Our customers run pallet pools where trucks, some of them driverless, fetch and return single empty pallets all shift.
People still break down and build the stacks by hand, so we want an automatic pallet stacker and dispenser.

1. It holds up to ten empty pallets, 700 kg in all. It gives them out singly and stacks returned ones.
2. The pallet is plastic, 2,000 mm wide, 2,300 mm deep, 135 mm high and 70 kg. Fork openings are 110 mm high under a 15 mm top deck. Measured from the middle, they run from 170 to 730 mm at front and rear, and from 150 to 780 mm at the sides.
3. The pallet to be collected stands on the slab with neither stock nor machine above it. The truck needs a lane 3 m wide.
4. The next pallet is free within 40 s of the truck leaving.
5. Drivers also set single pallets into the stock from above. Their forks reach 3 m, so the machine stays lower than that.
6. Floor area is 7 m x 5 m. Trucks enter on a short side. The site supplies the fence.
7. Total mass is under 2,000 kg.
8. Supply is 380 V three-phase, at most 2.7 kW, and air at 6 bar.
9. It works indoors, in dust, on a slab that isn't level.
10. The stock stays held if power or air fails. Motion stops when a truck enters, and restarts only from outside the fence.
11. We expect to sell 40 a year, at a works cost below 30,000 euros.
12. The maker is a general machine builder with its own machining, fabrication, finishing and assembly. It has regular suppliers of castings, forgings, mouldings, sheet work, drives and controls.

## Design

**What the pallet and the stock fix**

One pallet lies on the slab and nine wait above it. If I hold the second pallet and lift it, everything above comes too. Its side openings offer a 15 mm deck to lift under, 110 mm of height and 630 mm of length on each side of the middle. I design the lift for all ten pallets: 700 kg, or 6.9 kN. I estimate the lifting frame at 190 kg and its two arms at 85 kg each, so the lift bears 1,060 kg, or 10.4 kN.

**Clearing the air above the floor pallet**

A fixed magazine would leave the truck's forks working under the stock. A floor conveyor would bring the pallet out, but hold it off the slab. So the magazine itself moves away. Sideways, frames 3.4 m wide would have to shift 2.7 m, which needs 6.1 m of the 5 m available. Rearwards, 2,340 mm uncovers the pallet with 40 mm to spare and fits the 7 m side. The rails lie outside the truck's lane, 3,660 mm apart between their inner faces.

**Lifting from the rear**

Four corner hoists would avoid an overhang, but need four chains and a shaft loop round the bay. The cost aim favours one carriage on two rear columns, with two arms reaching forward. The price is leverage. The stock's centre lies 1.62 m ahead of the chains' loaded runs, and the guide wheels stand 705 mm apart in height. Payload alone gives 6.87 x 1.62 / 0.705 / 2 = 7.9 kN on each loaded wheel. The arms add nearly 1 kN.

Each 80 mm wheel therefore has two 6204 bearings and a crowned tread, so it still bears near its middle when the carriage twists. Eccentric axles set the play. The wheels and their flat rails are 42CrMo4.

**Fingers and arms**

Four fingers enter the side openings by 85 mm. A stroke of 125 mm takes them 40 mm clear. Each carries 1,717 N, up to 140 mm inward of its bolts. There the 80 x 15.9 mm section, less two M12 holes, sees 1,717 x 140 / 2,350 = 102 MPa, against C45's yield of about 340 MPa.

The arms are 80 x 80 x 5 mm tube in S355, with knee plates at the root. The weakest section is at the rear finger's bolt holes: 1.96 kN m on 25.7 cm³ gives 76 MPa. Fatigue at the sleeves welded in there has still to be worked out. Each arm slides on two profile rails 300 mm apart. The payload's moment puts about 16 kN on the upper rail's three ball carriages, and one alone is rated at 49 kN static.

An electric actuator could move the arms, but they only need two positions. A 50 mm air cylinder costs less and pulls 1,649 mm² x 0.6 MPa = 990 N. Moving 85 kg at 2 m/s² takes 170 N.

**One motor, two chains**

Trapezoidal screws hold a load well. At 100 mm/s the load needs 1.04 kW, however, and at about 35% efficiency that becomes 3 kW, over the supply limit. I use two ANSI 60H roller chains on one cross shaft, so both sides rise together.

A 1.5 kW motor gives 10.1 N m. Through 75:1 at 85%, on a 52 mm sprocket radius, that lifts 12.4 kN at 102 mm/s. The inverter limits torque to 780 N m, or 15 kN. The chains break at 48 kN each, together nine times the load. The 16 N m brake holds 16 x 75 / 0.052 = 23 kN.

Sprung idlers keep the chains tight, and a switch at each one stops the drive if its chain goes slack. Jack screws at the chain anchors level the carriage.

**Travelling square on two rails**

Friction wheels could slip and let the long frame skew. A rack on each rail, with both pinions on one shaft line, keeps it square. Even 2,200 kg at 0.5 m/s² needs only 1,100 N. The 0.55 kW motor gives 3.75 x 40 x 0.85 / 0.075 = 1,700 N at 275 mm/s.

Eight size 25 ball carriages run on the rails. The full 21.6 kN on one of them would still be below its 49 kN static rating. The front and rear shoes stand 1,930 mm apart with the stock's centre between them, so the machine needs no ballast, which helps the mass limit. Ten screw feet take up the uneven slab.

**Keeping the stack straight**

Two side guides and two rear guides leave 25 mm of play at both sides and at the rear. Their tops flare outward to catch pallets set in from above. Their lower flares meet a rising pallet at 25 degrees from upright. They are 304 sheet left bare, because pallets would rub paint off. Two stops near the floor meet a pallet that is pushed in too far.

At full lift the arms come within 5 mm of the side guides' lower flares, so those guides can't reach down to the lowest three pallets on the fingers. Two straps on each arm hold these pallets to 35 mm of side play at the front and 31 mm at the rear. The rear guides' straight faces start 445 mm above the floor, and the stops' faces below them hold the lowest pallet in the same line. Starting at 665 mm, they would miss all three.

**Making forty a year**

Castings would need patterns for only 40 sets a year. Sawn tube and laser-cut plate need none, and walls of 3 to 5 mm keep the long members light. Frames are mostly S235. Carriage beams, cheeks and arms are S355. Covers and boxes are folded DC01. Stub shafts are turned C45.

Welding distorts long frames, so the profile rails sit on separate pads that are ground afterwards. Drives, bearings, chains, racks, cylinders and controls are bought.

**Stopping, holding and wiring**

Closed-centre valves trap the air in the arm cylinders when current fails, and both motor brakes close by spring. Trapped air can leak away, so each arm cylinder also has a rod lock that closes by spring. It holds 1,400 N, more than the 1,963 mm² x 0.6 MPa = 1,178 N of full air on the piston. The locks open only under air from a valve of their own, which vents them when current fails. A light beam across the entrance and another at fork height go to the safety relay, which drops two contactors. The reset station has its own post outside the fence.

One drag chain feeds the travelling frame and another feeds the carriage. Supply air stays outside the sealed control box.

**Assembly and service**

The fitters level and tie the floor rails, then set on the side frames and bolt in the gantry. Travel drive, carriage, lift shaft, chains and arms follow. The rear ties and guides go in next, then controls and covers. Slotted idler forks take up chain wear. The shaft cover comes off in three lengths.

**Check against the brief**

1. Ten pallets, 700 kg: met by calculation, with 12.4 kN of lift against 10.4 kN.
2. Pallet fit: met. Fingers enter 85 mm and clear by 40 mm. A pallet shifted sideways by its full 25 mm of play still leaves 60 mm and 15 mm. Between the arm straps a shift of 35 mm leaves 50 mm and 5 mm. A returned pallet must lie within 30 mm of the middle, or a strap meets it. Whether trucks place them that closely is a question for the buyer.
3. Clear pallet and lane: lane met, pallet not yet. The stock waits 40 mm behind the pallet, or 15 mm if the pallet was pushed back against its stops, and the lane is 3.4 m at its narrowest, between the buffers. Finger sag can lean the stock's top forward by up to 24 x 1,095 / 1,100 = 24 mm, so it must wait further back, with the rear travel limit moved to suit.
4. Next pallet in 40 s: to be tested. Travel takes 17.0 s, lift 6.8 s and arms 1.7 s, so 25.5 s before ramps and the reset by hand after each truck. The buyer must say who gives it for driverless ones.
5. Loading from above, under 3 m: met at 2.62 m, over the guide flares.
6. Floor area: not yet met. The machine works in about 6.4 m x 4.35 m, over the full travel with stock. The control box door swings out another 1.2 m, so the fence needs an opening panel there. Open, it makes the width 5.6 m, and the reset station makes it 5.05 m. The door needs two leaves and the station must stand 0.1 m nearer, or the buyer grant more than 5 m.
7. Mass: met on estimate. The sections and bought parts add up to about 1,730 of 2,000 kg, without the catches named below, so it must be weighed.
8. Supply: met by calculation. The drives run in turn, and lifting draws about 2 of the 2.7 kW with controls.
9. Uneven slab and dust: provided for by screw feet, wipers and a sealed box. The feet raise a rail by up to 36 mm, but the slab's error must be asked. Dust life is to be tested.
10. Holding and stopping: both are provided for when power or air fails, and are to be tested. For a truck, the first beam stands only 150 mm ahead of the stock, so its place must be worked out from truck speed and stopping time. The lift's brake holds 23 kN against 10.4 kN, and each rod lock 1,400 N against 1,178 N. Holding the stock after a break in the lift drive is missed until the catches named below are designed.
11. Cost: not costed, which must be done before release. The single rear lift, air cylinders and tooling-free parts serve it.
12. Maker: its shops and suppliers fit the work, but it must confirm a grinder for the 5,040 mm track pads.

The overhang leaves a front-finger sag estimated at 24 mm, out of a 75 mm gap to the floor pallet. There is no separate catch for a broken chain: the other chain and the side rollers must hold the carriage. Two of those rollers would then take 10.4 x 1.34 / 0.57 = 24 kN each, with their rating still to be checked, and a break between the gearbox and the first sprocket would let both sides fall. I won't release the machine without a catch at each column that grips when the carriage drops, which adds some mass. What trips it, how hard it grips and what the lift rails and columns then bear have still to be worked out, and the model has no catches yet.

design.py (build123d, millimetres) builds the pieces and their assembly, and ends with product, the parts list, where each made piece names the folder of its shop programs. Its other words: bodies: what moves as one, the first standing still; joins: how the copies of a body hold; joints: a tree, each at 0 in the pose drawn; stops: copies that meet at the end of a range; couples: gears, screws, belts and cables; cables: drawn only; order: each copy with the way it comes from, and how far; show: about six seconds of the product at work; stands: false if it is held, hung or bolted down; mounted: what a wall, door or bench holds; beside: lies by the product; carries: the load of its use; yearly: how many are made in a year; spec: the ratings, loads, sizes and flows of such a product; drives: what moves each axis; tools: tool points with their payload. Part 1 of 6:

FILE: design.py
"""Automatic pallet stacker and dispenser.

Two arms on a chain-lifted carriage grip the second pallet of a stack and raise it off the bottom one.
The magazine travels on two floor rails. x runs across the bay, y from the pallets' front face to the rear.
"""
import math
from contextlib import contextmanager
from types import SimpleNamespace as Sizes

from build123d import *


LEFT, RIGHT = SIDES = (-1, 1)
HAND = {LEFT: "left", RIGHT: "right"}
X, Y, Z = Vector(1, 0, 0), Vector(0, 1, 0), Vector(0, 0, 1)

# Sheet and plate gauges, and the inside bend radius of those that are folded
THIN, GUIDE_T, PANEL_T, CAP_T, LUG_T, STRAP_T, RIB_T, PLATE_T, THICK = 1.52, 1.9, 2.28, 3.04, 4.76, 6.35, 9.53, 12.7, 15.88
CORNER_R, VENT_D, VENT_FROM_END = 10, 5, 90  # corners of cut plates; vents of tubes that are welded shut
BEND_R = {THIN: 2, GUIDE_T: 2, PANEL_T: 3, CAP_T: 3.5, LUG_T: 5.5}

# Threads and their clearance holes
PITCH = {4: 0.7, 5: 0.8, 6: 1, 8: 1.25, 10: 1.5, 12: 1.75, 14: 2, 16: 2, 24: 3}
CLEAR = {4: 4.5, 5: 5.5, 6: 6.6, 8: 9, 10: 11, 12: 13.5, 16: 17.5, 24: 25}
WASHER = {8: (8.4, 16, 1.6), 10: (10.5, 20, 2), 12: (13, 24, 2.5), 14: (15, 28, 2.5), 16: (17, 30, 3), 20: (21, 37, 3)}  # ISO 7089: bore, diameter, thickness
WELD_HOLE = 24.5  # for the M24 rods that are welded in
FINE_PITCH = 1.5  # of M16 rod ends, M20 cam followers and glands, and the M22 button

TRAVEL = (-400, 2400)  # back by more than a pallet's depth
LIFT = (-300, 150)
STROKE = 125
PALLET_KG, CAPACITY = 70, 10
PAYLOAD = CAPACITY * PALLET_KG

# Pallets
PALLET_W, PALLET_D, PALLET_H, PALLET_R = 2000, 2300, 135, 50
PALLET_TOP_DECK, PALLET_LOW_DECK = 15, 10
PALLET_FRONT_GAP, PALLET_SIDE_GAP = (170, 730), (150, 780)  # fork openings, from the middle
PALLET_WALL, PALLET_CELL, PALLET_GRID = 8, (95, 110), (135, 150)
PALLET_PLUG, PALLET_PLUG_Z, PALLET_PLUG_PITCH = (18, 5), 22, (820, 830)
PALLET_NOTCH, PALLET_NOTCH_X, PALLET_NOTCH_ZS = (44, 4, 8), 925, (40, 75)
PALLET_COUNT, STACK_GAP, PALLET_OUT = 10, 75, 2750

# Profile rails of size 25 with long flanged ball carriages, on the travel and on both arms
GUIDEWAY = Sizes(w=23, h=22, waist=16.6, sink=9, top=36, block_w=70, block_l=104, steel_l=78, body_w=47, flange=14, along=45, across=57, pitch=60)
TRACK_PAD_W, ARM_PAD_W, PAD_T = 40, 80, 10
SEAT_STOCK = 0.5  # the weldments are straightened, and all their guide seats ground in one setting, as they are too long for the mill

# Floor rails; tube sections are (width, height, wall)
WIDE_TUBE = (160, 80, 5)
RAIL_X, RAIL_Y, RAIL_L, RAIL_TOP = 1910, 2850, 5400, 198
RAIL_Z, RAIL_BOTTOM, RAIL_INSIDE = RAIL_TOP - WIDE_TUBE[1] / 2, RAIL_TOP - WIDE_TUBE[1], RAIL_X - WIDE_TUBE[0] / 2
FOOT_YS = (230, 2500, 3400, 4330, 5250)
FOOT_PAD, FOOT_D, FOOT_STUD_L, ANCHOR_SPAN = (120, 90), 240, 130, 188  # the M16 floor anchors are the installer's
FOOT_KEEPER, FOOT_KEEPER_SPAN = (60, 80), 58
TRACK_L, TRACK_Y, TRACK_LENGTHS = 5040, 2860, 2  # each guideway is a matched pair of butted lengths
GUIDEWAY_L = TRACK_L // TRACK_LENGTHS
SHOE_PAD = (70, 200, 6)
DECK = RAIL_TOP + PAD_T + GUIDEWAY.top + SHOE_PAD[2]  # underside of the shoes
SHOE_TOP = DECK + THICK
BAR_TUBE, FLOOR_TUBE = (80, 60, 3), (40, 60, 3)
FLOOR_TIE_Y, FLOOR_FLANGE_L, FLOOR_BOLT_SPAN, FLOOR_SLOT = 5450, 180, 132, 10
BUFFER_D, BUFFER_H, BUFFER_STUD, BUFFER_GAP, BUFFER_X, BUFFER_Z = 40, 28, 12, 5, 1725, 192
BUFFER_SEAT, BUFFER_STRAP, BUFFER_PAD = 44, (190, 50), (44, 104)
POST_X, POST_Y, POST_H, POST_LEG, POST_BASE, POST_ANCHOR, BEAM_EYE_Z = 1980, -150, 310, 60, (-5, 65), (38, 42), 146
FORK_EYE_Z, EYE_TAB_Y, EYE_TAB = 60, 400, (60, 90)  # a second beam at fork height, through the floor pallet's side opening
EYE, EYE_X, EYE_SCREW_SPAN = (60, 16, 40), 46, 28

# Side frames
BEAM_TUBE, BEAM_X, BEAM_Y = (160, 120, 4), 1680, (780, 2900)
FRAME_X, FRAME_Y, FRAME_TOP, MID_RAIL_Z, LOW_POST_Y = 1660, (850, 2650), 2330, 1420, 2380
POST_TUBE, UPPER_TUBE = (80, 120, 3), (80, 80, 4)
TOP_RAIL_Z, MID_TIE_Z = FRAME_TOP - CAP_T - BAR_TUBE[1] / 2, 1530
FRONT_POST_Y, UPPER_POST_Y = FRAME_Y[0] + POST_TUBE[1] / 2, FRAME_Y[1] - UPPER_TUBE[1] / 2
FRONT_POST_Z = (SHOE_TOP, FRAME_TOP - CAP_T)
LOW_POST_Z = (DECK, MID_RAIL_Z - BAR_TUBE[1] / 2)
UPPER_POST_Z = (MID_RAIL_Z + BAR_TUBE[1] / 2, FRAME_TOP - CAP_T)
TOP_RAIL_Y = (FRAME_Y[0] + POST_TUBE[1], FRAME_Y[1] - UPPER_TUBE[1])
MID_RAIL_Y = (TOP_RAIL_Y[0], FRAME_Y[1])
FRAME_INSIDE, FRAME_OUTSIDE = FRAME_X - POST_TUBE[0] / 2, FRAME_X + POST_TUBE[0] / 2
TIE_FLANGE_H, TIE_BOLTS = 140, (55, 92)  # bolts, from the tie's middle
SHOE_X, FRONT_SHOE_Y, REAR_SHOE_L, FRONT_BLOCK_Y, BLOCK_SPAN = (1600, 1960), (780, 1000), 280, 890, 120  # two ball carriages a shoe share its rolling moment
GUSSET, GUSSET_Y = (130, 90), 868
LINK_Y, LINK_W, LINK_BOLT_XS, LINK_EDGE = 2730, 40, (1515, 1555), 16
LINK_GUSSET_ANGLE = 45  # a gusset under each head link points from the post's corner toward the bolts

# Stainless guides on M24 rods of A2-70; each is two lengths butt-welded behind a rib, as the brake is 1250 long
GUIDE_PLAY, GUIDE_W = 25, 400
# A flare is its legs as (length, angle from the upright); a rising pallet meets the steep one, which doesn't lock
SIDE_GUIDE = Sizes(ends=(665, 2505), wing=178, wing_angle=45, flares=([(62, 25), (156, 80)], [(200, 60)]), seam=MID_RAIL_Z, rod=730)  # the lower flare ends flat, to clear the open arms at full lift
REAR_GUIDE = Sizes(ends=(445, 2505), wing=66, wing_angle=90, flares=([(100, 25)], [(155, 55)]), seam=MID_TIE_Z, rod=370)
SIDE_GUIDE_Y, REAR_GUIDE_X = 1400, 685
ROD_SLEEVE, BOLT_SLEEVE, SLEEVE_PROUD = (35, 5), (20, 3), 5  # (diameter, wall) of the crush tubes in hollow sections
GUIDE_NECK = (2, 8)  # relief and length that keep the wings off the flare's die
RIB_TUBE, RIB_L, GUIDE_ROD_SPAN = (40, 40, 3), 370, 290

# Gantry
GANTRY_TUBE, HEAD_TUBE = (120, 120, 4), (80, 160, 3)
GANTRY_Y, COLUMN_X, HEAD_TOP, SILL_L = 2820, 1500, 1695, 3520
SILL_FLANGE_X, SILL_FLANGE_W, SILL_BOLT_XS, SILL_BOLT_SPAN = (1600, 1865), 250, (1630, 1730, 1840), 210  # it backs the shoe out to the ball carriages
FLANGE_TOP = SHOE_TOP + THICK
SILL_Z = FLANGE_TOP + GANTRY_TUBE[1] / 2
SILL_TOP, COLUMN_OUTSIDE = SILL_Z + GANTRY_TUBE[1] / 2, COLUMN_X + GANTRY_TUBE[0] / 2
COLUMN_Z = (SILL_TOP, HEAD_TOP - THICK)
HEAD_PLATE_X, HEAD_PLATE_Y, HEAD_BEAM_Y, HEAD_BEAM_L, CHAIN_WINDOW = (1240, 1575), (2706, 3000), 2960, 3130, (44, 150)
BACK_STOP_X, BACK_STOP_Z, FLOOR_EYE_Z, FLOOR_EYE_BACK = 800, (30, 330), 70, 20  # behind the pallet's corner blocks
STOP_ARM_Y = (PALLET_D + GUIDE_PLAY + BAR_TUBE[1], GANTRY_Y + GANTRY_TUBE[0] / 2)
LIFT_RAIL, LIFT_RAIL_X, LIFT_RAIL_Z, LIFT_RAIL_PITCH, LIFT_RAIL_SCREWS = (60, 12, 1220), 1485, 1040, 230, 6
LIFT_SCREW_X, LIFT_PAD_Z = 1501, (300, 1650)  # the screws lie beside the wheels' track
LIFT_RAIL_FACE = GANTRY_TUBE[1] / 2 + PAD_T + LIFT_RAIL[1]  # from the column's middle
SUNK_HEAD, RAIL_SINK = 17.92, 19  # ISO 10642 M8, and its countersink
RAIL_SCREW_SUNK = (RAIL_SINK - SUNK_HEAD) / 2
COVER_L, COVER_COUNT, COVER_RIGHT, COVER_Y, COVER_H, COVER_SCREW_SPAN = 1103, 3, 1605, (2700, 3008), 176, 760  # three lengths
RIVET_NUT = Sizes(hole=9, body=8.9, head=9.9, proud=0.6, deep=13.9, thread=6.5, neck=7.2)  # M6, reduced head
COVER_TOP = HEAD_TOP + HEAD_TUBE[1] + RIVET_NUT.proud + THIN
COVER_XS = [COVER_RIGHT - (k + 0.5) * COVER_L for k in range(COVER_COUNT)]
COVER_SCREW_XS = [x + s * COVER_SCREW_SPAN / 2 for x in COVER_XS for s in SIDES]

# Shaft lines of lift and travel
STUB_L, LIFT_SHAFT_D, END_D, SHAFT_FIT = 400, 40, 30, 0.02
BIG_KEY = Sizes(w=12, h=8, l=50, sunk=5)  # DIN 6885 A
LONG_KEY = Sizes(w=12, h=8, l=80, sunk=5)
HUB_KEY = Sizes(w=8, h=7, l=40, sunk=4)
END_KEY = Sizes(w=8, h=7, l=32, sunk=4)
LIFT_END = Sizes(d=LIFT_SHAFT_D, l=60, key=BIG_KEY, key_at=28, joint_d=75, joint_l=160, depth=55)  # a shaft's end and its universal joint, DIN 808
TRAVEL_END = Sizes(d=END_D, l=40, key=END_KEY, key_at=18, joint_d=58, joint_l=120, depth=35)
TORQUE_TUBE_D, TORQUE_TUBE_WALL, TUBE_COLLAR, TUBE_SPIGOT = 45, 4, 10, 25
TUBE_SPIGOT_D = TORQUE_TUBE_D - 2 * TORQUE_TUBE_WALL - 0.4
UCP208 = Sizes(bore=40, h=49.2, l=184, w=54, bolts=137, foot=18, body=35, seat=80, insert=21, rim=51.8, short=19, long=30.2, grub=22.2, screw=8)
UCP206 = Sizes(bore=30, h=42.9, l=165, w=48, bolts=121, foot=17, body=31, seat=62, insert=19, rim=39.7, short=15.9, long=22.2, grub=17.2, screw=6)
SET_SCREW_L, GRUB_WAYS = 8, [Z.rotate(Axis.X, 60 * s) for s in SIDES]

# Lift drive
LIFT_SHAFT_Z, LIFT_STUB_X, LIFT_BEARING_XS, CHAIN_X = HEAD_TOP + UCP208.h, 1190, (1280, 1420), 1340
CHAIN = Sizes(pitch=19.05, roller=11.91, inside=12.7, plate=3.2, pin=5.96, width=29.6, h=18.1, links=146)  # ANSI B29.1 60H
TEETH, TOOTH_W, SPROCKET_OD, SPROCKET_HUB, SPROCKET_L = 17, 11.7, 112, 70, 55
SPROCKET_R = CHAIN.pitch / 2 / math.sin(math.pi / TEETH)
SPROCKET_MID = (SPROCKET_L - TOOTH_W) / 2
CHAIN_SPAN = (CHAIN.links - TEETH) / 2 * CHAIN.pitch
IDLER_Z = LIFT_SHAFT_Z - CHAIN_SPAN
FORK_BASE, FORK_GAP, FORK_W, FORK_BOLT_SPAN, FORK_TAKE_UP = (80, 110), 40, 70, 70, 22
FORK_FLOAT = 14  # the fork hangs in its chain this far above the sill, and the springs pull it down
FORK_Z = SILL_TOP + FORK_FLOAT
SPRING = Sizes(wire=4, outer=24, coils=9, free=78, fitted=62)
COUPLING_D, COUPLING_HUB, COUPLING_L, COUPLING_DEPTH = 120, 90, 200, 85
LIFT_GEAR = Sizes(w=180, front=95, rear=110, low=88, high=102, rise=60, face=170, ring=160, spigot=100, bolts=96, screw=10, ratio=75)
LIFT_GEAR_FACE, LIFT_GEAR_SHAFT, SPIGOT_L, SPIGOT_PLAY = 1720, 100, 4, 0.3
GEAR_PLATE_Z, GEAR_RIB_H, GEAR_RIB_SPAN = (1500, 1850), 150, 90
LIFT_MOTOR = Sizes(flange=140, pcd=115, screw=8, spigot=95, shaft=24, out=50, key=8, d=174, body=215, brake=128, cowl=130, box=98, top=134)  # IEC 90 B14

# Travel drive
TRAVEL_Y, TRAVEL_Z, TRAVEL_STUB_X, TRAVEL_BEARING_XS = 3050, SHOE_TOP + UCP206.h, 1466, (1690, 1775)
TAIL_X, TAIL_END = (1660, 1805), 3145
MODULE, PINION_TEETH, PINION_HUB, PINION_L, BACKLASH = 3, 50, 60, 54, 0.2
RACK_W, RACK_TEETH, RACK_X, RACK_PITCH, RACK_SCREWS, RACK_HOLE_Z, RACK_BAR = 30, 308, 1849, 280, 11, 10, (10, 30)
RACK_HOLE = 11  # the mesh is set by 1.5 either way
GUARD_X, GUARD_W, GUARD_HEM, GUARD_STEP, GUARD_SPACER, GUARD_SPACER_L, GUARD_BOLT_SPAN = (1718, 1880), 176, 243, 1812, (22, 5.5), 127, 120
PINION_R, RACK_L = MODULE * PINION_TEETH / 2, RACK_TEETH * math.pi * MODULE
RACK_Y, RACK_Z = TRAVEL_Y + round(sum(TRAVEL) / 2 / math.pi / MODULE) * math.pi * MODULE, TRAVEL_Z - PINION_R + MODULE - RACK_W
TRAVEL_GEAR = Sizes(w=120, front=72, rear=78, low=70, high=82, rise=48, face=130, ring=130, spigot=80, bolts=78, screw=8, ratio=40)
TRAVEL_GEAR_FACE, SHAFT_SPACER, SHAFT_SPACER_L = 1520, (38, 3.5), 21
TORQUE_ARM, TORQUE_EYE_D, TORQUE_LUG_H = 118, 54, 90
BUSH = Sizes(seat=30, d=30.6, flange=36, l=16, sleeve_d=18, sleeve_l=18)
TRAVEL_MOTOR = Sizes(flange=120, pcd=100, screw=6, spigot=80, shaft=19, out=40, key=6, d=156, body=175, brake=103, cowl=120, box=92, top=124)  # IEC 80 B14

# Carriage
CARRIAGE_TUBE, CARRIAGE_L, CARRIAGE_Y, CARRIAGE_Z, CARRIAGE_SPAN = (100, 100, 4), 3200, 2660, 1100, 300
CARRIAGE_FRONT, CARRIAGE_BACK = CARRIAGE_Y - CARRIAGE_TUBE[0] / 2, CARRIAGE_Y + CARRIAGE_TUBE[0] / 2
CARRIAGE_ZS = (CARRIAGE_Z - CARRIAGE_SPAN / 2, CARRIAGE_Z + CARRIAGE_SPAN / 2)
UPRIGHT_L = CARRIAGE_SPAN - CARRIAGE_TUBE[1]
CHEEK_X, CHEEK_W, CHEEK_Z, CHEEK_WINDOW = 1434, 310, (735, 1500), ((-50, 115), 520)
STRIKER_ZS = (SILL_TOP + PLATE_T + BUFFER_H + 1 - LIFT[0], HEAD_TOP - THICK - BUFFER_H - 1 - LIFT[1])  # the faces that meet the buffers
LIFT_BUFFER_X, LIFT_BUFFER_SPAN = CHEEK_X - BUFFER_PAD[0] / 2, 56
WHEEL_D, WHEEL_W, WHEEL_LIP, WHEEL_BORE, WHEEL_ZS, WHEEL_PLAY, WHEEL_CROWN = 80, 37, 3, 41, (765, 1470), 0.5, 350
WHEEL_EDGE_D = WHEEL_D - (WHEEL_W / 2 - 1) ** 2 / WHEEL_CROWN
ECCENTRIC = 1  # of axles and cam followers, which are turned to set their play; they are drawn in mid position
BEARING = Sizes(bore=20, d=47, w=14, ring=28.6)  # 6204
WHEEL_SEAT = BEARING.d - 0.02  # N7, as the outer ring turns
WHEEL_CORNER = 0.8  # under the bearing's radius of 1
EXTERNAL_CIRCLIP_T = 1.2  # ring thickness
EXTERNAL_CIRCLIP_LUG = 4  # height of the lugs, across the ring
EXTERNAL_CIRCLIP_B = 2.6  # ring's width opposite the gap
EXTERNAL_CIRCLIP_HOLE = 2  # plier holes
EXTERNAL_CIRCLIP_WIDE = 4  # width of a lug, along the ring
EXTERNAL_CIRCLIP_GROOVE = 19  # groove diameter
EXTERNAL_CIRCLIP_GAP = 3.6  # gap between the lugs, fitted
INTERNAL_CIRCLIP_T = 1.75  # ring thickness
INTERNAL_CIRCLIP_LUG = 6.4  # height of the lugs, across the ring
INTERNAL_CIRCLIP_B = 4.4  # ring's width opposite the gap
INTERNAL_CIRCLIP_HOLE = 2.5  # plier holes
INTERNAL_CIRCLIP_GROOVE = 49.5  # groove diameter
INTERNAL_CIRCLIP_GAP = 7.3  # gap between the lugs, fitted
SHAFT_CLIP_SLOT, BORE_CLIP_SLOT = 1.3, 1.85  # grooves of DIN 471 20 and DIN 472 47
AXLE = Sizes(collar_d=36, collar=15, neck_d=26, neck=21, seat_d=BEARING.bore + 0.01, end=54, pilot_d=20, play=0.04, pilot=14, thread_d=16, thread=41)
FOLLOWER = Sizes(d=47, w=24, race=26, flange=36.5, gap=0.8, head=25.5, stud_d=20, stud=40.5, thread=21, collar_d=24, collar=18)  # KRE47
FOLLOWER_BAR, FOLLOWER_SPAN, FOLLOWER_Z = (60, 20, 620), 570, sum(WHEEL_ZS) / 2  # so far apart that they hold the loaded carriage level on one chain
FOLLOWER_X = LIFT_RAIL_X + LIFT_RAIL[0] / 2 + WHEEL_PLAY + FOLLOWER.d / 2
END_PLATE_BACK, FLAG_BACK, FLAG_H, HOSE_HOLE, HOSE_HOLE_Y, HOSE_WAY, HOSE_WAY_Y = 2775, 2840, 40, 40, 2705, 70, 2630
CLAMP, CLAMP_BOLTS, COMB_L, KEEPER_SPACER, KEEPER_SPACER_L = (100, 140), (60, 80), 110, (22, 5.5), 42.5
LEVELLING, JACK_LUG, JACK_L, JACK_AT = 20, (50, 40), 45, 23  # the comb's range, a whole pitch; the jack screw's place behind the carriage
CLAMP_BASE_H = CLAMP[1] + LEVELLING
COMB_PLAY, COMB_HANG = 0.5, 0.2  # round each roller; the comb hangs on the upper flanks

# Arms
ARM_RAIL_X, ARM_RAIL_L, ARM_BLOCK_XS = 1298, 540, (1195, 1385)  # a third ball carriage runs behind the hanger
ARM_PLATE_X, ARM_PLATE_H = (1040, 1440), 410
ARM_PLATE_BACK = CARRIAGE_FRONT - PAD_T - GUIDEWAY.top
ARM_PLATE_FRONT = ARM_PLATE_BACK - THICK
ARM_TUBE, HANGER_TUBE, ARM_X, ARM_TIP = (80, 80, 5), (80, 160, 5), 1085, 500
HANGER_Y, HANGER_FRONT = ARM_PLATE_FRONT - HANGER_TUBE[1] / 2, ARM_PLATE_FRONT - HANGER_TUBE[1]
FINGER_TOP = 2 * PALLET_H + STACK_GAP - PALLET_TOP_DECK
ARM_BOTTOM = FINGER_TOP + LUG_T
HANGER_Z, HANGER_BOLTS = (ARM_BOTTOM, CARRIAGE_Z + ARM_PLATE_H / 2 - CAP_T), (-175, -125, 125, 175)
KNEE, HANGER_PROUD = (740, 260), 3
FINGER_W, FINGER_L, FINGER_HEEL, FINGER_SPAN, FINGER_BOLT_SPAN, FINGER_LEAD, FINGER_ANGLE = 80, 215, 45, 1100, 42, 30, 15
SADDLE_L, SADDLE_H, SADDLE_PLAY = 160, 84, 1
ARM_STRAP, ARM_STRAP_YS = (60, 260), (740, 2210)  # before and behind the side guides, which they pass at full lift
CYLINDER = Sizes(bore=50, side=65, body=311, cap=33, head=113, bolts=46.5, collar=40, rod=20, shoulder=37, thread=32, port=13.16, lock_port=9.73)  # ISO 15552, with a rod lock of 80 in its head
FLOAT_L, FLOAT_STUD, CYLINDER_Y = 76, 20, 2505
BOSS_D, BOSS_L, BOSS_THREAD, CORE_BEYOND, ROD_ENGAGED = 32, 55, 28, 6, 22
FLOAT_END = ARM_X - HANGER_TUBE[0] / 2 - BOSS_L - FLOAT_L
CYLINDER_X = FLOAT_END + ROD_ENGAGED - CYLINDER.thread - CYLINDER.shoulder

# Control box
BOX_X, BOX_Y, BOX_Z = (-2280, -1780), (900, 2300), (SHOE_TOP, 790)
BEARER_X, BEARER_W, BEARER_YS, BOX_BOLT_XS = (-2270, -1610), 100, (1200, 2100), (-2230, -2000)
STAY_D, STAY_Y, STAY_Z, STAY_THREAD = 32, 935, 697, 20
DOOR_Y, DOOR_Z, DOOR_DEPTH, DOOR_GAP = (960, 2200), (295, 755), 15, 3
SEAL_W, SEAL_T, SEAL_SHUT = 16, 6, 4  # foam strip, free and squeezed
HINGE_ZS, HINGE_H, HINGE_LEAF, HINGE_T, HINGE_SCREW_AT, HINGE_SCREW_SPAN = (370, 630), 50, 34, 7, 21, 30
HINGE_POST_W, HINGE_STRIP, DOOR_RIB, DOOR_RIB_END, DOOR_RIB_SPAN = 35, (30, 440), (20, 20, 2), 2160, 220
HEAD_HOLE, STUD_HOLE = 18, 26  # in the floor, over the shoe's screws and the frame's earth stud
LOCK_Y, LOCK_Z, LOCK_D, LOCK_FLATS, LOCK_PLAY = 2155, 500, 19, 16, 0.3
CAM_L, CAM_RAMP = 45, (6, 3)
SCREEN, SCREEN_CUT, SCREEN_Y, SCREEN_Z, SCREEN_SCREW_SPAN = (150, 84), (116, 66), 1150, 695, 134
STOP_X, STOP_Z, STOP_D = -2025, 700, 22
BEACON_X, BEACON_Y, BEACON_D, BEACON_BASE, BEACON_H, BEACON_SCREW_SPAN = -1950, 1850, 110, 85, 150, 60
LENS_THREAD = (100, 10)
GLAND_D, GLAND_Z = 20, 310
REAR_GLAND_XS = [-2200 + 60 * k for k in range(7)]
FLOOR_GLANDS = [(-2160 + 50 * k, 1800) for k in range(2)]
EARTH_STUD_L, DOOR_EARTH = 16, (1040, 360)  # (y, z)
DOOR_LOOP = 100  # height of the slack loop in each lead to the door
BOX_EARTH, FRAME_EARTH, TRAY_EARTH = (-2100, 1050), (-1920, 1200), (-2130, 2162)  # (x, y)

# Inside the control box; devices are (width, height, depth)
PANEL, PANEL_SCREWS, STANDOFF_L = (1200, 420), (1160, 380), 20
CLINCH = Sizes(d=8.7, h=2, shank_d=6.4, shank=0.9)  # self-clinching nut M5
PANEL_FACE = BOX_X[1] - THIN - STANDOFF_L - PANEL_T
DIN_L, DIN_Y, DIN_ZS, DIN_H, DIN_SCREW_SPAN = 500, 1290, (430, 630), 7.5, 470  # EN 60715, 35 x 7.5
DEVICES = {"Terminal row": (75, 56, 42), "Breaker": (54, 82, 68), "Contactor": (45, 78, 86),
           "Power supply": (40, 124, 112), "PLC": (150, 90, 82), "Safety relay": (45, 100, 112), "Brake relay": (16, 80, 66)}
DIN_ROWS = ((("Terminal row", 1120), ("Breaker", 1300), ("Contactor", 1380), ("Contactor", 1450)),
            (("PLC", 1160), ("Safety relay", 1280), ("Power supply", 1350), ("Brake relay", 1420), ("Brake relay", 1460)))
INVERTER, INVERTER_YS, INVERTER_Z, INVERTER_SCREW_SPAN = (100, 170, 150), (1650, 1780), 560, 186
RESISTOR, RESISTOR_Y = (40, 170, 22), 1900

# Outside on the box's rear wall
AIR_UNIT_AT, AIR_SCREW_SPAN, AIR_SCREW_Z, AIR_PORTS = Vector(-1980, BOX_Y[1], 600), 40, 85, (54, 42)
ISOLATOR_AT, ISOLATOR, ISOLATOR_PLATE, ISOLATOR_SCREW_SPAN = Vector(-2180, BOX_Y[1], 700), (64, 64, 68), (66, 6), 48

# Reset station, on a post outside the site's fence
STATION_X, STATION_Y, STATION_Z, STATION_TUBE, STATION_POST_Z = -2900, 2300, 1000, (40, 40, 4), (RIB_T, 1100)
STATION, STATION_SCREW_SPAN, STATION_BUTTON_SPAN, STATION_SOCKETS, SOCKET_L = (80, 60, 140), 176, 70, (4, 17), 10

# Cable ways and sensors
DRAG_D, DRAG_AXIS, DRAG_W, DRAG_TAB, DRAG_TAB_T, DRAG_SCREW_SPAN = 34.5, 21, 50, 30, 5, 30  # round drag chain and its brackets
TRAY_X, TRAY_Y, TRAY_W, TRAY_H, TRAY_ANCHOR_SPAN, TRAY_FIXED_Y = -2110, (2100, 3340), 100, 35, 1180, 2430  # a second length lies behind the first
TRAY_ANCHOR_X = -30  # the installer's M8 anchors stand beside the drag chain's way
INLET, INLET_Y, INLET_SCREW_SPAN = (60, 70, 55), 2240, 90
TRAY_PAD_W, TRAY_PAD_Y, TRAY_DECK = 56, (2180, 2465), CAP_T + STRAP_T
MAST_TUBE, MAST_X, MAST_Y, MAST_TOP, MAST_BASE, MAST_BOLT_SPAN = (40, 60, 5), -1825, 2800, 1480, (60, 140), 106
MAST_INSIDE, MAST_Z = MAST_X + MAST_TUBE[0] / 2, (FLANGE_TOP + RIB_T, MAST_TOP)
LIFT_DRAG_FIXED, LIFT_DRAG_BEND, FLOOR_DRAG_BEND = 790, 1310, 3370
VALVE_BOX, VALVE_BOX_BACK, VALVE_BOX_Z, LID_LIP = (160, 100, 325), 2770, 1112, 22
VALVE_BOX_X = -CARRIAGE_L / 2 - LUG_T - VALVE_BOX[0] / 2
VALVE_BOX_SCREWS = [(2698, CARRIAGE_Z + 70 * s) for s in SIDES]
VALVE_AT, HUB_AT, WAY_IN_AT, DRAG_AT, VALVE_SCREW_SPAN = (20, 85), (-48, 50), (20, -115), (20, -5), 104  # on the valve box's back
VALVE_XS = (-13, 13, 39)  # one for each arm, and one for both rod locks
CLIP, CLIP_PITCH = (34, 12, 1), 400  # side, length and wall of a cable clip
HUB, HUB_SCREW_SPAN, MAST_HUB_Z, SAFETY_HUB_Z = (32, 18, 170), 156, 580, 405  # sensor distributors
SENSOR_D, SENSOR_L, SENSOR_NOSE, SENSOR_GAP, LUG, LUG_HOLE = 18, 70, 22, 3, (40, 76), 55  # M18 x 1
LEVEL_GAP = 2  # the lift's switches stand closer than the others, as their flag is only a plate's edge
FINGER_DROP = 30  # fingers wait this far under a deck
LEVELS = (-STACK_GAP - PALLET_H - FINGER_DROP, -STACK_GAP - FINGER_DROP, 0, 100)
OVERRUN = 20  # from where a final limit trips to the end of the range
LIMIT_ZS = [end + e * (FLAG_H / 2 - OVERRUN) for end, e in zip(LIFT, SIDES)]
LEVEL_X, LEVEL_STRIP_W = CARRIAGE_L / 2 + LUG_T / 2, 66
HOME_Y, HOME_Z, HOME_FLAG, STOCK_ZS = 1500, 186, (60, 40), (320, 1600)  # the stock sensors see the pallet on the fingers, and a stack higher than the payload allows
TRAVEL_LIMIT_Y, LIMIT_FLAG_L, TRAVEL_OVERRUN = 2550, 70, 40  # the travel's final limit meets a flag this far before each end of the range
TRAVEL_BACK = PALLET_D + 40  # where the magazine waits for the truck


# ---------------------------------------------------------------- features that many pieces share

def middle(ends):
    return (ends[0] + ends[1]) / 2


def length(ends):
    return ends[1] - ends[0]


def pair(span, about=0):
    return (about - span / 2, about + span / 2)


def row(count, pitch, about=0):
    return [about + (k - (count - 1) / 2) * pitch for k in range(count)]


def box_section(section, plane):
    """Cold-formed hollow section, its corners twice the wall."""
    w, h, wall = section
    with BuildSketch(plane) as sketch:
        RectangleRounded(w, h, 2 * wall)
        RectangleRounded(w - 2 * wall, h - 2 * wall, wall, mode=Mode.SUBTRACT)
    return sketch.sketch


def outline(corners, plane=Plane.XY, radius=0):
    """A polygon on a plane, its corners rounded."""
    turning = sum(a[0] * b[1] - a[1] * b[0] for a, b in zip(corners, [*corners[1:], corners[0]]))
    with BuildSketch(plane) as sketch:
        Polygon(*(corners if turning > 0 else corners[::-1]), align=None)
        if radius:
            fillet(sketch.vertices(), radius)
    return sketch.sketch


def oblong(us, vs, plane=Plane.XY, radius=0):
    return outline([(us[0], vs[0]), (us[1], vs[0]), (us[1], vs[1]), (us[0], vs[1])], plane, radius)


def hexagon(flats, z=0):
    with BuildSketch(Plane.XY.offset(z)) as sketch:
        RegularPolygon(flats / 2, 6, major_radius=False)
    return sketch.sketch


def block(xs, ys, zs, mode=Mode.ADD):
    with Locations((middle(xs), middle(ys), middle(zs))):
        Box(abs(length(xs)), abs(length(ys)), abs(length(zs)), mode=mode)


def bosses(points, way, d, depth, mode=Mode.ADD):
    with Locations(*[Plane(origin=point, z_dir=way).location for point in points]):
        Cylinder(d / 2, depth, align=(Align.CENTER, Align.CENTER, Align.MIN), mode=mode)


def holes(points, way, d, depth):
    bosses(points, way, d, depth, Mode.SUBTRACT)


def pierce(points, way, d, reach=20):
    """Holes right through, from points on the middle plane."""
    holes([Vector(point) - way * reach for point in points], way, d, 2 * reach)


def turned(profile, axis=Axis.Z, mode=Mode.ADD):
    """Revolves corners (diameter, place along the axis)."""
    plane = Plane(origin=axis.position, x_dir=axis.direction, z_dir=Y if abs(axis.direction.Y) < 0.5 else X)
    revolve(outline([(along, d / 2) for d, along in profile], plane), axis, mode=mode)


def setback(t):
    return t + BEND_R[t]


def flange(root, out, up, width, leg, t, angle=90):
    """A bend and its straight leg. root: the middle of the flat's edge, on the bend's outer face. Gives the same point of the leg's end."""
    def spot(radius, turn, on=0):
        a = math.radians(turn)
        return (radius * math.sin(a) + on * math.cos(a), setback(t) - radius * math.cos(a) + on * math.sin(a))

    with BuildSketch(Plane(origin=root, x_dir=out, z_dir=out.cross(up))) as section:
        with BuildLine():
            for radius in (BEND_R[t], setback(t)):
                ThreePointArc(spot(radius, 0), spot(radius, angle / 2), spot(radius, angle))
            Line((0, 0), (0, t))
            Polyline(spot(setback(t), angle), spot(setback(t), angle, leg), spot(BEND_R[t], angle, leg), spot(BEND_R[t], angle))
        make_face()
    extrude(section.sketch, width / 2, both=True)
    reach, rise = spot(setback(t), angle, leg)
    return Vector(root) + out * reach + up * rise


def keyseat(key, x, d):
    """A closed keyway on top of a shaft along x."""
    with BuildSketch(Plane(origin=(x, 0, d / 2 - key.sunk))) as seat:
        SlotOverall(key.l, key.w)
    extrude(seat.sketch, key.h, mode=Mode.SUBTRACT)


def keyed_bore(key, xs, d):
    """A hub's bore along x, with its keyway on top."""
    holes([(min(xs), 0, 0)], X, d, abs(length(xs)))
    block(xs, pair(key.w), (0, d / 2 + key.h - key.sunk + 0.3), Mode.SUBTRACT)


def guideway_screws(long, about=0):
    return row(long // GUIDEWAY.pitch, GUIDEWAY.pitch, about)


def block_screws(along, across):
    return [(a, b) for a in pair(GUIDEWAY.along, along) for b in pair(GUIDEWAY.across, across)]


def wheel_centres():
    """(y, z), y from the column's middle and z from the floor. The load presses the lower front and upper rear wheels on; the others have play."""
    reach = LIFT_RAIL_FACE + WHEEL_D / 2
    low, high = WHEEL_ZS
    return [(-reach, low), (reach, high), (reach + WHEEL_PLAY, low), (-reach - WHEEL_PLAY, high)]


def chain_pins():
    """(y, z) of each pin from the lift shaft: down the front run, round the idler, up and over the sprocket."""
    run, wrap, pins = CHAIN_SPAN / CHAIN.pitch, TEETH / 2, []
    for k in range(CHAIN.links):
        second, step = divmod(k + 1 - TEETH / 4 % 1, run + wrap)  # a roller lies on top of the sprocket
        a = max(step - run, 0) * 2 * math.pi / TEETH
        y, z = -SPROCKET_R * math.cos(a), -min(step, run) * CHAIN.pitch - SPROCKET_R * math.sin(a)
        pins.append((-y, -CHAIN_SPAN - z) if second else (y, z))
    return pins


def closed_tube(section, plane, long):
    """A length that is welded shut, with its vent underneath, or at the back of a post."""
    side = Y if plane == Plane.XY else -Z
    extrude(box_section(section, plane), long / 2, both=True)
    holes([side * (section[1] / 2) - plane.z_dir * (long / 2 - VENT_FROM_END)], -side, VENT_D, section[2])


def plain_tube(section, plane, long):
    with BuildPart() as tube:
        closed_tube(section, plane, long)
    return tube.part


def round_tube(d, wall, long, plane=Plane.XY):
    with BuildSketch(plane) as ring:
        Circle(d / 2)
        Circle(d / 2 - wall, mode=Mode.SUBTRACT)
    extrude(ring.sketch, long / 2, both=True)


def sleeve(tube, long):
    with BuildPart() as length_of_tube:
        round_tube(*tube, long)
    return length_of_tube.part


def tube_cap(section):
    """Stands half a wall inside the tube's outline, for the weld."""
    w, h, wall = section
    with BuildPart() as cap:
        extrude(oblong(pair(w - wall), pair(h - wall), radius=1.5 * wall), CAP_T)
    return cap.part


# ---------------------------------------------------------------- track

def make_floor_rail():
    with BuildPart() as rail:
        extrude(box_section(WIDE_TUBE, Plane.XZ), RAIL_L / 2, both=True)
        holes([(0, y - RAIL_Y, -WIDE_TUBE[1] / 2) for y in FOOT_YS], Z, CLEAR[24], WIDE_TUBE[2])
    return rail.part


def make_wide_cap():
    return tube_cap(WIDE_TUBE)


def guideway_pad(long, wide):
    with BuildPart() as pad:
        Box(long, wide, PAD_T)
        pierce([(x, 0, 0) for x in guideway_screws(long)], Z, 6)
    return pad.part


def make_track_pad():
    return guideway_pad(TRACK_L, TRACK_PAD_W)


def make_rack_bar():
    with BuildPart() as bar:
        Box(RACK_BAR[0], round(RACK_L), RACK_BAR[1])
        pierce([(0, y, RACK_Z + RACK_HOLE_Z - RAIL_TOP - RACK_BAR[1] / 2) for y in row(RACK_SCREWS, RACK_PITCH)], X, 8)
    return bar.part


def make_foot_pad():
    with BuildPart() as pad:
        extrude(oblong(pair(FOOT_PAD[0]), pair(FOOT_PAD[1]), radius=CORNER_R), THICK)
        pierce([(0, 0, 0)], Z, 24)
    return pad.part


def make_foot_disc():
    with BuildPart() as disc:
        bosses([(0, 0, 0)], Z, FOOT_D, RIB_T)
        pierce([(0, y, 0) for y in pair(FOOT_KEEPER_SPAN)], Z, 8)
        pierce([(x, 0, 0) for x in pair(ANCHOR_SPAN)], Z, CLEAR[16])
    return disc.part


def make_foot_keeper():
    """The stud stands on its head on the anchored disc. It is set and locked with the keeper's screws out; they then clamp the head down."""
    with BuildPart() as keeper:
        extrude(oblong(pair(FOOT_KEEPER[0]), pair(FOOT_KEEPER[1]), radius=CORNER_R), RIB_T)
        pierce([(0, 0, 0)], Z, CLEAR[24])
        pierce([(0, y, 0) for y in pair(FOOT_KEEPER_SPAN)], Z, CLEAR[8])
    return keeper.part


def make_eye_tab():
    with BuildPart() as tab:
        block(pair(EYE_TAB[0]), (0, LUG_T), (-EYE_TAB[1], 0))
        fillet(tab.edges().filter_by(Axis.Y).group_by(Axis.Z)[0], CORNER_R)
        pierce([(0, 0, z) for z in pair(EYE_SCREW_SPAN, FORK_EYE_Z - RAIL_BOTTOM)], Y, 4)
    return tab.part


def make_buffer_bracket():
    half, reach, low, high = BUFFER_SEAT / 2, RAIL_INSIDE - BUFFER_X, RAIL_BOTTOM - BUFFER_Z, RAIL_TOP - 10 - BUFFER_Z
    with BuildPart() as bracket:
        extrude(outline([(-half, half), (half, half), (reach, high), (reach, low), (-half, low)], Plane.XZ), THICK / 2, both=True)
        pierce([(0, 0, 0)], Y, 8)
    return bracket.part


def make_buffer_strap():
    """Lapped under the rail, it takes the buffer's blow off the rail's side wall."""
    with BuildPart() as strap:
        extrude(oblong((-BUFFER_SEAT / 2, BUFFER_STRAP[0] - BUFFER_SEAT / 2), pair(BUFFER_STRAP[1]), radius=CORNER_R), -STRAP_T)
    return strap.part


def rail_flag(long):
    with BuildPart() as flag:
        block((0, HOME_FLAG[0]), pair(long), (-LUG_T, 0))
    return flag.part


def make_home_flag():
    return rail_flag(HOME_FLAG[1])


def make_limit_flag():
    """So long that it stays under the switch with the buffers pressed in."""
    return rail_flag(LIMIT_FLAG_L)


def make_floor_tie():
    return plain_tube(FLOOR_TUBE, Plane.YZ, 2 * (RAIL_INSIDE - PLATE_T - RIB_T))


def make_floor_flange():
    """In its slots one rail is shifted by up to a rack's pitch, until both pinions mesh with the frame square."""
    with BuildPart() as plate:
        with BuildSketch(Plane.YZ):
            RectangleRounded(FLOOR_FLANGE_L, BAR_TUBE[1] + 14, CORNER_R)
            with GridLocations(FLOOR_BOLT_SPAN, 0, 2, 1):
                SlotCenterToCenter(FLOOR_SLOT, CLEAR[10], mode=Mode.SUBTRACT)
        extrude(amount=RIB_T / 2, both=True)
    return plate.part


def make_floor_pad():
    with BuildPart() as plate:
        extrude(oblong(pair(FLOOR_FLANGE_L), pair(BAR_TUBE[1] - 4), Plane.YZ, CORNER_R), PLATE_T / 2, both=True)
        pierce([(0, y, 0) for y in pair(FLOOR_BOLT_SPAN)], X, 10)
    return plate.part


def make_beam_post():
    with BuildPart() as post:
        block((setback(LUG_T), POST_LEG), (0, LUG_T), (0, POST_H - RIB_T))
        flange((setback(LUG_T), 0, (POST_H - RIB_T) / 2), -X, Y, POST_H - RIB_T, POST_LEG - 10 - setback(LUG_T), LUG_T)
        top = post.edges().group_by(Axis.Z)[-1]
        fillet([top.sort_by(Axis.X)[-1], top.sort_by(Axis.Y)[-1]], CORNER_R)
        pierce([(EYE_X, 0, z) for z in pair(EYE_SCREW_SPAN, BEAM_EYE_Z - RIB_T)], Y, 4)
    return post.part


def make_post_base():
    with BuildPart() as base:
        extrude(oblong(POST_BASE, POST_BASE, radius=CORNER_R), RIB_T)
        pierce([(*POST_ANCHOR, 0)], Z, CLEAR[12])
    return base.part


def make_chain_tray():
    flat = TRAY_W - 2 * setback(CAP_T)
    with BuildPart() as tray:
        block(pair(flat), pair(length(TRAY_Y)), (0, CAP_T))
        for s in SIDES:
            flange((s * flat / 2, 0, 0), X * s, Z, length(TRAY_Y), TRAY_H - setback(CAP_T), CAP_T)
        pierce([(TRAY_ANCHOR_X, y, 0) for y in pair(TRAY_ANCHOR_SPAN)], Z, CLEAR[8])
    return tray.part


def make_tray_pad():
    with BuildPart() as pad:
        extrude(oblong(pair(TRAY_PAD_W), pair(length(TRAY_PAD_Y)), radius=CORNER_R), STRAP_T)
        pierce([(x, TRAY_FIXED_Y - DRAG_TAB / 2 - middle(TRAY_PAD_Y), 0) for x in pair(DRAG_SCREW_SPAN)], Z, 5)
        pierce([(0, y, 0) for y in pair(INLET_SCREW_SPAN, INLET_Y - middle(TRAY_PAD_Y))], Z, 5)
    return pad.part


# ---------------------------------------------------------------- side frames and ties

def make_side_beam():
    return plain_tube(BEAM_TUBE, Plane.XZ, length(BEAM_Y))


def make_beam_cap():
    return tube_cap(BEAM_TUBE)


def make_head_link():
    """Ties the column's head to the side frame. It reaches over the post's inner corner, where a gusset stands under it."""
    x0, x1, post, (near, far) = -UPPER_TUBE[0] / 2, UPPER_TUBE[0] / 2 - 2 * UPPER_TUBE[2], FRAME_Y[1] - LINK_Y, pair(LINK_W)
    inner, outer = LINK_BOLT_XS[0] - LINK_EDGE - FRAME_X, LINK_BOLT_XS[1] + 2 * LINK_W - FRAME_X
    with BuildPart() as link:
        extrude(outline([(x0, post), (x1, post), (x1, near - LINK_EDGE), (outer, far), (inner, far), (inner, near)]), PLATE_T / 2, both=True)
        pierce([(x - FRAME_X, 0, 0) for x in LINK_BOLT_XS], Z, 10)
    return link.part


def shoe_screws(x, y, z):
    return [(across, along, z) for at in pair(BLOCK_SPAN, y) for along, across in block_screws(at, x)]


def make_shoe_pad():
    with BuildPart() as pad:
        Box(SHOE_PAD[1], SHOE_PAD[0], SHOE_PAD[2])
        pierce([(along, across, 0) for across, along, _ in shoe_screws(0, 0, 0)], Z, CLEAR[8])
    return pad.part


def make_front_shoe():
    with BuildPart() as shoe:
        extrude(oblong([x - RAIL_X for x in SHOE_X], [y - FRONT_BLOCK_Y for y in FRONT_SHOE_Y], radius=CORNER_R), THICK / 2, both=True)
        pierce(shoe_screws(0, 0, 0), Z, CLEAR[8])
    return shoe.part


def make_rear_shoe():
    """Carries the gantry, and on its tail the travel shaft."""
    (x0, x1), (t0, t1) = [[x - RAIL_X for x in xs] for xs in (SHOE_X, TAIL_X)]
    half, end = REAR_SHOE_L / 2, TAIL_END - GANTRY_Y
    with BuildPart() as shoe:
        extrude(outline([(x0, -half), (x1, -half), (x1, half), (t1, half), (t1, end), (t0, end), (t0, half), (x0, half)], radius=CORNER_R), THICK / 2, both=True)
        pierce(shoe_screws(0, 0, 0), Z, CLEAR[8])
        pierce([(x - RAIL_X, y, 0) for x in SILL_BOLT_XS for y in pair(SILL_BOLT_SPAN)], Z, 12)
        pierce([(x - RAIL_X, y, 0) for x in TRAVEL_BEARING_XS for y in pair(UCP206.bolts, TRAVEL_Y - GANTRY_Y)], Z, 14)
        pierce([(middle(TRAVEL_BEARING_XS) - RAIL_X, y, 0) for y in pair(GUARD_BOLT_SPAN, TRAVEL_Y - GANTRY_Y)], Z, 10)
    return shoe.part


def make_front_post():
    return plain_tube(POST_TUBE, Plane.XY, length(FRONT_POST_Z))


def make_low_post():
    return plain_tube(POST_TUBE, Plane.XY, length(LOW_POST_Z))


def make_upper_post():
    return plain_tube(UPPER_TUBE, Plane.XY, length(UPPER_POST_Z))


def frame_rail(ends):
    with BuildPart() as rail:
        closed_tube(BAR_TUBE, Plane.XZ, length(ends))
        pierce([(0, y, 0) for y in pair(GUIDE_ROD_SPAN, SIDE_GUIDE_Y - middle(ends))], X, ROD_SLEEVE[0], BAR_TUBE[0])
    return rail.part


def make_top_rail():
    return frame_rail(TOP_RAIL_Y)


def make_mid_rail():
    return frame_rail(MID_RAIL_Y)


def make_post_cap():
    return tube_cap(POST_TUBE)


def make_square_cap():
    return tube_cap(UPPER_TUBE)


def make_bar_cap():
    return tube_cap(BAR_TUBE)


def make_post_gusset():
    with BuildPart() as gusset:
        extrude(outline([(10, 0), (GUSSET[0], 0), (GUSSET[0], 8), (8, GUSSET[1]), (0, GUSSET[1]), (0, 10)], Plane.XZ), LUG_T / 2, both=True)
    return gusset.part


def make_box_bearer():
    with BuildPart() as bearer:
        extrude(oblong(pair(length(BEARER_X)), pair(BEARER_W), radius=CORNER_R), THICK)
        pierce([(x - middle(BEARER_X), 0, 0) for x in BOX_BOLT_XS], Z, 10)
        pierce([(x, 0, 0) for x in pair(DRAG_SCREW_SPAN, TRAY_X - middle(BEARER_X))], Z, 5)
    return bearer.part


def tapped_boss(d, long, thread, depth):
    """Welded on by its plain end."""
    core, floor = thread - FINE_PITCH, long - depth - CORE_BEYOND
    with BuildPart() as boss:
        turned([(0, 0), (d, 0), (d, long - 1), (d - 2, long), (0, long)])
        turned([(0, long), (thread, long), (thread, long - depth), (core, long - depth), (core, floor), (0, floor - 0.3 * core)], mode=Mode.SUBTRACT)
    return boss.part


def make_box_stay():
    return tapped_boss(STAY_D, -BOX_X[1] - FRAME_OUTSIDE, 10, STAY_THREAD)


def make_sensor_lug():
    with BuildPart() as lug:
        block((0, LUG[1]), pair(LUG[0]), (-LUG_T, 0))
        fillet(lug.edges().filter_by(Axis.Z).group_by(Axis.X)[-1], CORNER_R)
        pierce([(LUG_HOLE, 0, 0)], Z, SENSOR_D + 0.5)
    return lug.part


def make_rear_tie():
    with BuildPart() as tie:
        closed_tube(BAR_TUBE, Plane.YZ, 2 * (FRAME_INSIDE - PLATE_T - RIB_T))
        pierce([(x, 0, 0) for s in SIDES for x in pair(GUIDE_ROD_SPAN, s * REAR_GUIDE_X)], Y, ROD_SLEEVE[0], BAR_TUBE[0])
    return tie.part


def tie_plate(t, hole, wide):
    top = BAR_TUBE[1] / 2
    with BuildPart() as plate:
        extrude(oblong(pair(wide), (top - TIE_FLANGE_H, top), Plane.YZ, 2 * BAR_TUBE[2]), t / 2, both=True)
        pierce([(0, 0, -step) for step in TIE_BOLTS], X, hole)
    return plate.part


def make_tie_flange():
    return tie_plate(RIB_T, CLEAR[10], UPPER_TUBE[1] + 8)


def make_tie_pad():
    return tie_plate(PLATE_T, 10, UPPER_TUBE[1] - 20)


def make_rod_sleeve():
    return sleeve(ROD_SLEEVE, BAR_TUBE[0] + 2 * SLEEVE_PROUD)


# ---------------------------------------------------------------- stainless guides

def guide_length(guide, end):
    """From the seam to the lower (0) or upper (1) flare; the pallets slide on y = 0."""
    flat, long = GUIDE_W - 2 * setback(GUIDE_T), abs(guide.ends[end] - guide.seam)
    neck, top = flat - 2 * GUIDE_NECK[0], long + GUIDE_NECK[1]
    with BuildPart() as sheet:
        block(pair(flat), (0, GUIDE_T), (0, long))
        for s in SIDES:
            flange((s * flat / 2, 0, long / 2), X * s, Y, long, guide.wing, GUIDE_T, guide.wing_angle)
        block(pair(neck), (0, GUIDE_T), (long, top))
        root, lean = Vector(0, 0, top), 0
        for leg, angle in guide.flares[end]:
            root = flange(root, Z.rotate(Axis.X, -lean), Y.rotate(Axis.X, -lean), neck, leg, GUIDE_T, angle - lean)
            lean = angle
    return sheet.part


def make_side_guide_upper():
    return guide_length(SIDE_GUIDE, 1)


def make_side_guide_lower():
    return guide_length(SIDE_GUIDE, 0)


def make_rear_guide_upper():
    return guide_length(REAR_GUIDE, 1)


def make_rear_guide_lower():
    return guide_length(REAR_GUIDE, 0)


def make_guide_rib():
    with BuildPart() as rib:
        extrude(box_section(RIB_TUBE, Plane.YZ), RIB_L / 2, both=True)
        holes([(x, RIB_TUBE[0] / 2, 0) for x in pair(GUIDE_ROD_SPAN)], -Y, WELD_HOLE, RIB_TUBE[2])
    return rib.part


# ---------------------------------------------------------------- gantry

def make_sill():
    with BuildPart() as sill:
        extrude(box_section(GANTRY_TUBE, Plane.YZ), SILL_L / 2, both=True)
        pierce([(s * CHAIN_X, y, 0) for s in SIDES for y in pair(FORK_BOLT_SPAN)], Z, CLEAR[12], GANTRY_TUBE[1])
    return sill.part


def make_buffer_pad():
    with BuildPart() as pad:
        extrude(oblong(pair(BUFFER_PAD[0]), pair(BUFFER_PAD[1]), radius=8), PLATE_T)
        pierce([(0, y, 0) for y in pair(LIFT_BUFFER_SPAN)], Z, 8)
    return pad.part


def make_sill_cap():
    return tube_cap(GANTRY_TUBE)


def make_sill_flange():
    with BuildPart() as plate:
        extrude(oblong([x - BEAM_X for x in SILL_FLANGE_X], pair(SILL_FLANGE_W), radius=CORNER_R), THICK / 2, both=True)
        pierce([(x - BEAM_X, y, 0) for x in SILL_BOLT_XS for y in pair(SILL_BOLT_SPAN)], Z, CLEAR[12])
        pierce([(-MAST_X - BEAM_X, y, 0) for y in pair(MAST_BOLT_SPAN, MAST_Y - GANTRY_Y)], Z, 10)
    return plate.part


def make_stop_arm():
    return plain_tube(BAR_TUBE, Plane.XZ, length(STOP_ARM_Y))


def make_back_stop():
    """Its front face lies in line with the rear guides, and stops a pallet that is pushed in along the floor."""
    return plain_tube(BAR_TUBE, Plane.XY, length(BACK_STOP_Z))

def make_column():
    return plain_tube(GANTRY_TUBE, Plane.XY, length(COLUMN_Z))


def make_lift_pad():
    """Runs on down the sill's side, where it straps the column's foot."""
    with BuildPart() as pad:
        block(pair(LIFT_RAIL[0]), pair(PAD_T), [z - LIFT_RAIL_Z for z in LIFT_PAD_Z])
        pierce([(LIFT_SCREW_X - LIFT_RAIL_X, 0, z) for z in row(LIFT_RAIL_SCREWS, LIFT_RAIL_PITCH)], Y, 8)
    return pad.part


def make_head_plate():
    with BuildPart() as plate:
        extrude(oblong([x - CHAIN_X for x in HEAD_PLATE_X], [y - GANTRY_Y for y in HEAD_PLATE_Y], radius=CORNER_R), THICK / 2, both=True)
        extrude(oblong(pair(CHAIN_WINDOW[0]), pair(CHAIN_WINDOW[1]), radius=CORNER_R), THICK, both=True, mode=Mode.SUBTRACT)
        pierce([(x - CHAIN_X, y, 0) for x in LIFT_BEARING_XS for y in pair(UCP208.bolts)], Z, 14)
        pierce([(LIFT_BUFFER_X - CHAIN_X, y, 0) for y in pair(LIFT_BUFFER_SPAN)], Z, 8)
        pierce([(x - CHAIN_X, LINK_Y - GANTRY_Y, 0) for x in LINK_BOLT_XS], Z, CLEAR[10])
    return plate.part


def make_head_beam():
    with BuildPart() as beam:
        extrude(box_section(HEAD_TUBE, Plane.YZ), HEAD_BEAM_L / 2, both=True)
        holes([(x, 0, HEAD_TUBE[1] / 2) for x in COVER_SCREW_XS], -Z, RIVET_NUT.hole, HEAD_TUBE[2])
    return beam.part


def make_gearbox_plate():
    """Its upper part closes the end of the shaft cover."""
    (front, back), (low, high) = [y - GANTRY_Y for y in HEAD_PLATE_Y], [z - LIFT_SHAFT_Z for z in GEAR_PLATE_Z]
    with BuildPart() as plate:
        extrude(outline([(front, low), (GEAR_RIB_SPAN, low), (back, low + GEAR_RIB_H), (back, high), (front, high)], Plane.YZ, 15), PLATE_T)
        pierce([(0, 0, 0)], X, LIFT_GEAR.spigot + SPIGOT_PLAY)  # the gearbox's pilot; the pillow blocks are lined up on it in their slots
        pierce([(0, y, z) for y in pair(LIFT_GEAR.bolts) for z in pair(LIFT_GEAR.bolts)], X, CLEAR[LIFT_GEAR.screw])
    return plate.part


def make_gearbox_rib():
    with BuildPart() as rib:
        block((0, LIFT_GEAR_FACE - PLATE_T - COLUMN_OUTSIDE), pair(RIB_T), (0, GEAR_RIB_H))
    return rib.part


def make_coupling_guard():
    with BuildPart() as guard:
        block((0, LIFT_GEAR_FACE - PLATE_T - HEAD_PLATE_X[1]), pair(length(HEAD_PLATE_Y)), (0, CAP_T))
    return guard.part


def make_torque_plate():
    """The travel gearbox rides on its shaft; this arm and its rubber bush only keep it from turning."""
    half, eye = TRAVEL_GEAR.bolts / 2 + 16, (-TORQUE_ARM, SILL_Z - TRAVEL_Z)
    (nose, _), (low, high) = (pair(TORQUE_EYE_D, at) for at in eye)
    with BuildPart() as plate:
        extrude(outline([(nose, low), (-half, -half), (half, -half), (half, high), (nose, high)], Plane.YZ, 16), RIB_T)
        pierce([(0, 0, 0)], X, TRAVEL_GEAR.spigot + SPIGOT_PLAY)
        pierce([(0, *eye)], X, BUSH.seat)
        pierce([(0, y, z) for y in pair(TRAVEL_GEAR.bolts) for z in pair(TRAVEL_GEAR.bolts)], X, CLEAR[TRAVEL_GEAR.screw])
    return plate.part


def make_torque_lug():
    root = GANTRY_Y + GANTRY_TUBE[0] / 2 - TRAVEL_Y + TORQUE_ARM
    with BuildPart() as lug:
        extrude(outline([(root, -TORQUE_LUG_H / 2), (20, -20), (20, 20), (root, TORQUE_LUG_H / 2)], Plane.YZ), THICK)
        pierce([(0, 0, 0)], X, 10)
    return lug.part


def make_level_strip():
    with BuildPart() as strip:
        block((-LEVEL_STRIP_W, 0), (0, LUG_T), (LIMIT_ZS[0] - 25, LIMIT_ZS[1] + 25))
        fillet(strip.edges().filter_by(Axis.Y).group_by(Axis.X)[0], CORNER_R)
        pierce([(COLUMN_OUTSIDE - LEVEL_X, 0, z) for z in (*LEVELS, *LIMIT_ZS)], Y, SENSOR_D + 0.5)
    return strip.part


def make_lift_rail():
    with BuildPart() as rail:
        Box(*LIFT_RAIL)
        with Locations(*[Location((LIFT_SCREW_X - LIFT_RAIL_X, -LIFT_RAIL[1] / 2, z), (90, 0, 0)) for z in row(LIFT_RAIL_SCREWS, LIFT_RAIL_PITCH)]):
            CounterSinkHole(CLEAR[8] / 2, RAIL_SINK / 2, counter_sink_angle=90)  # for ISO 10642 heads
    return rail.part


def make_shaft_cover():
    flat = length(COVER_Y) - 2 * setback(THIN)
    with BuildPart() as cover:
        block(pair(COVER_L - 1), pair(flat), (-THIN, 0))
        for s in SIDES:
            flange((0, s * flat / 2, 0), Y * s, -Z, COVER_L - 1, COVER_H - setback(THIN), THIN)
        pierce([(x, HEAD_BEAM_Y - middle(COVER_Y), 0) for x in pair(COVER_SCREW_SPAN)], Z, CLEAR[6])
    return cover.part


def make_cover_end():
    with BuildPart() as end:
        block((0, THIN), pair(length(COVER_Y)), (-COVER_H, 0))
        fillet(end.edges().filter_by(Axis.X).group_by(Axis.Z)[-1], setback(THIN))
    return end.part


# ---------------------------------------------------------------- shaft lines and idlers

def end_seat(end):
    return (end.key, end.key_at, end.d)


LIFT_STUB_KEYS = [end_seat(LIFT_END), (BIG_KEY, CHAIN_X + SPROCKET_MID - LIFT_STUB_X, LIFT_SHAFT_D), (LONG_KEY, STUB_L - COUPLING_DEPTH / 2 - 1, LIFT_SHAFT_D)]
TRAVEL_STUB_KEYS = [end_seat(TRAVEL_END), (HUB_KEY, TRAVEL_GEAR_FACE + TRAVEL_GEAR.w / 2 - TRAVEL_STUB_X, END_D), (HUB_KEY, RACK_X + (RACK_W - PINION_L) / 2 - TRAVEL_STUB_X, END_D)]


def stub_shaft(d, seats):
    body = d - SHAFT_FIT
    with BuildPart() as stub:
        turned([(0, 0), (body - 2, 0), (body, 1), (body, STUB_L - 1), (body - 2, STUB_L), (0, STUB_L)], Axis.X)
        for seat in seats:
            keyseat(*seat)
    return stub.part


def make_lift_stub():
    return stub_shaft(LIFT_SHAFT_D, LIFT_STUB_KEYS)


def make_travel_stub():
    return stub_shaft(END_D, TRAVEL_STUB_KEYS)


def make_shaft_spacer():
    return sleeve(SHAFT_SPACER, SHAFT_SPACER_L)
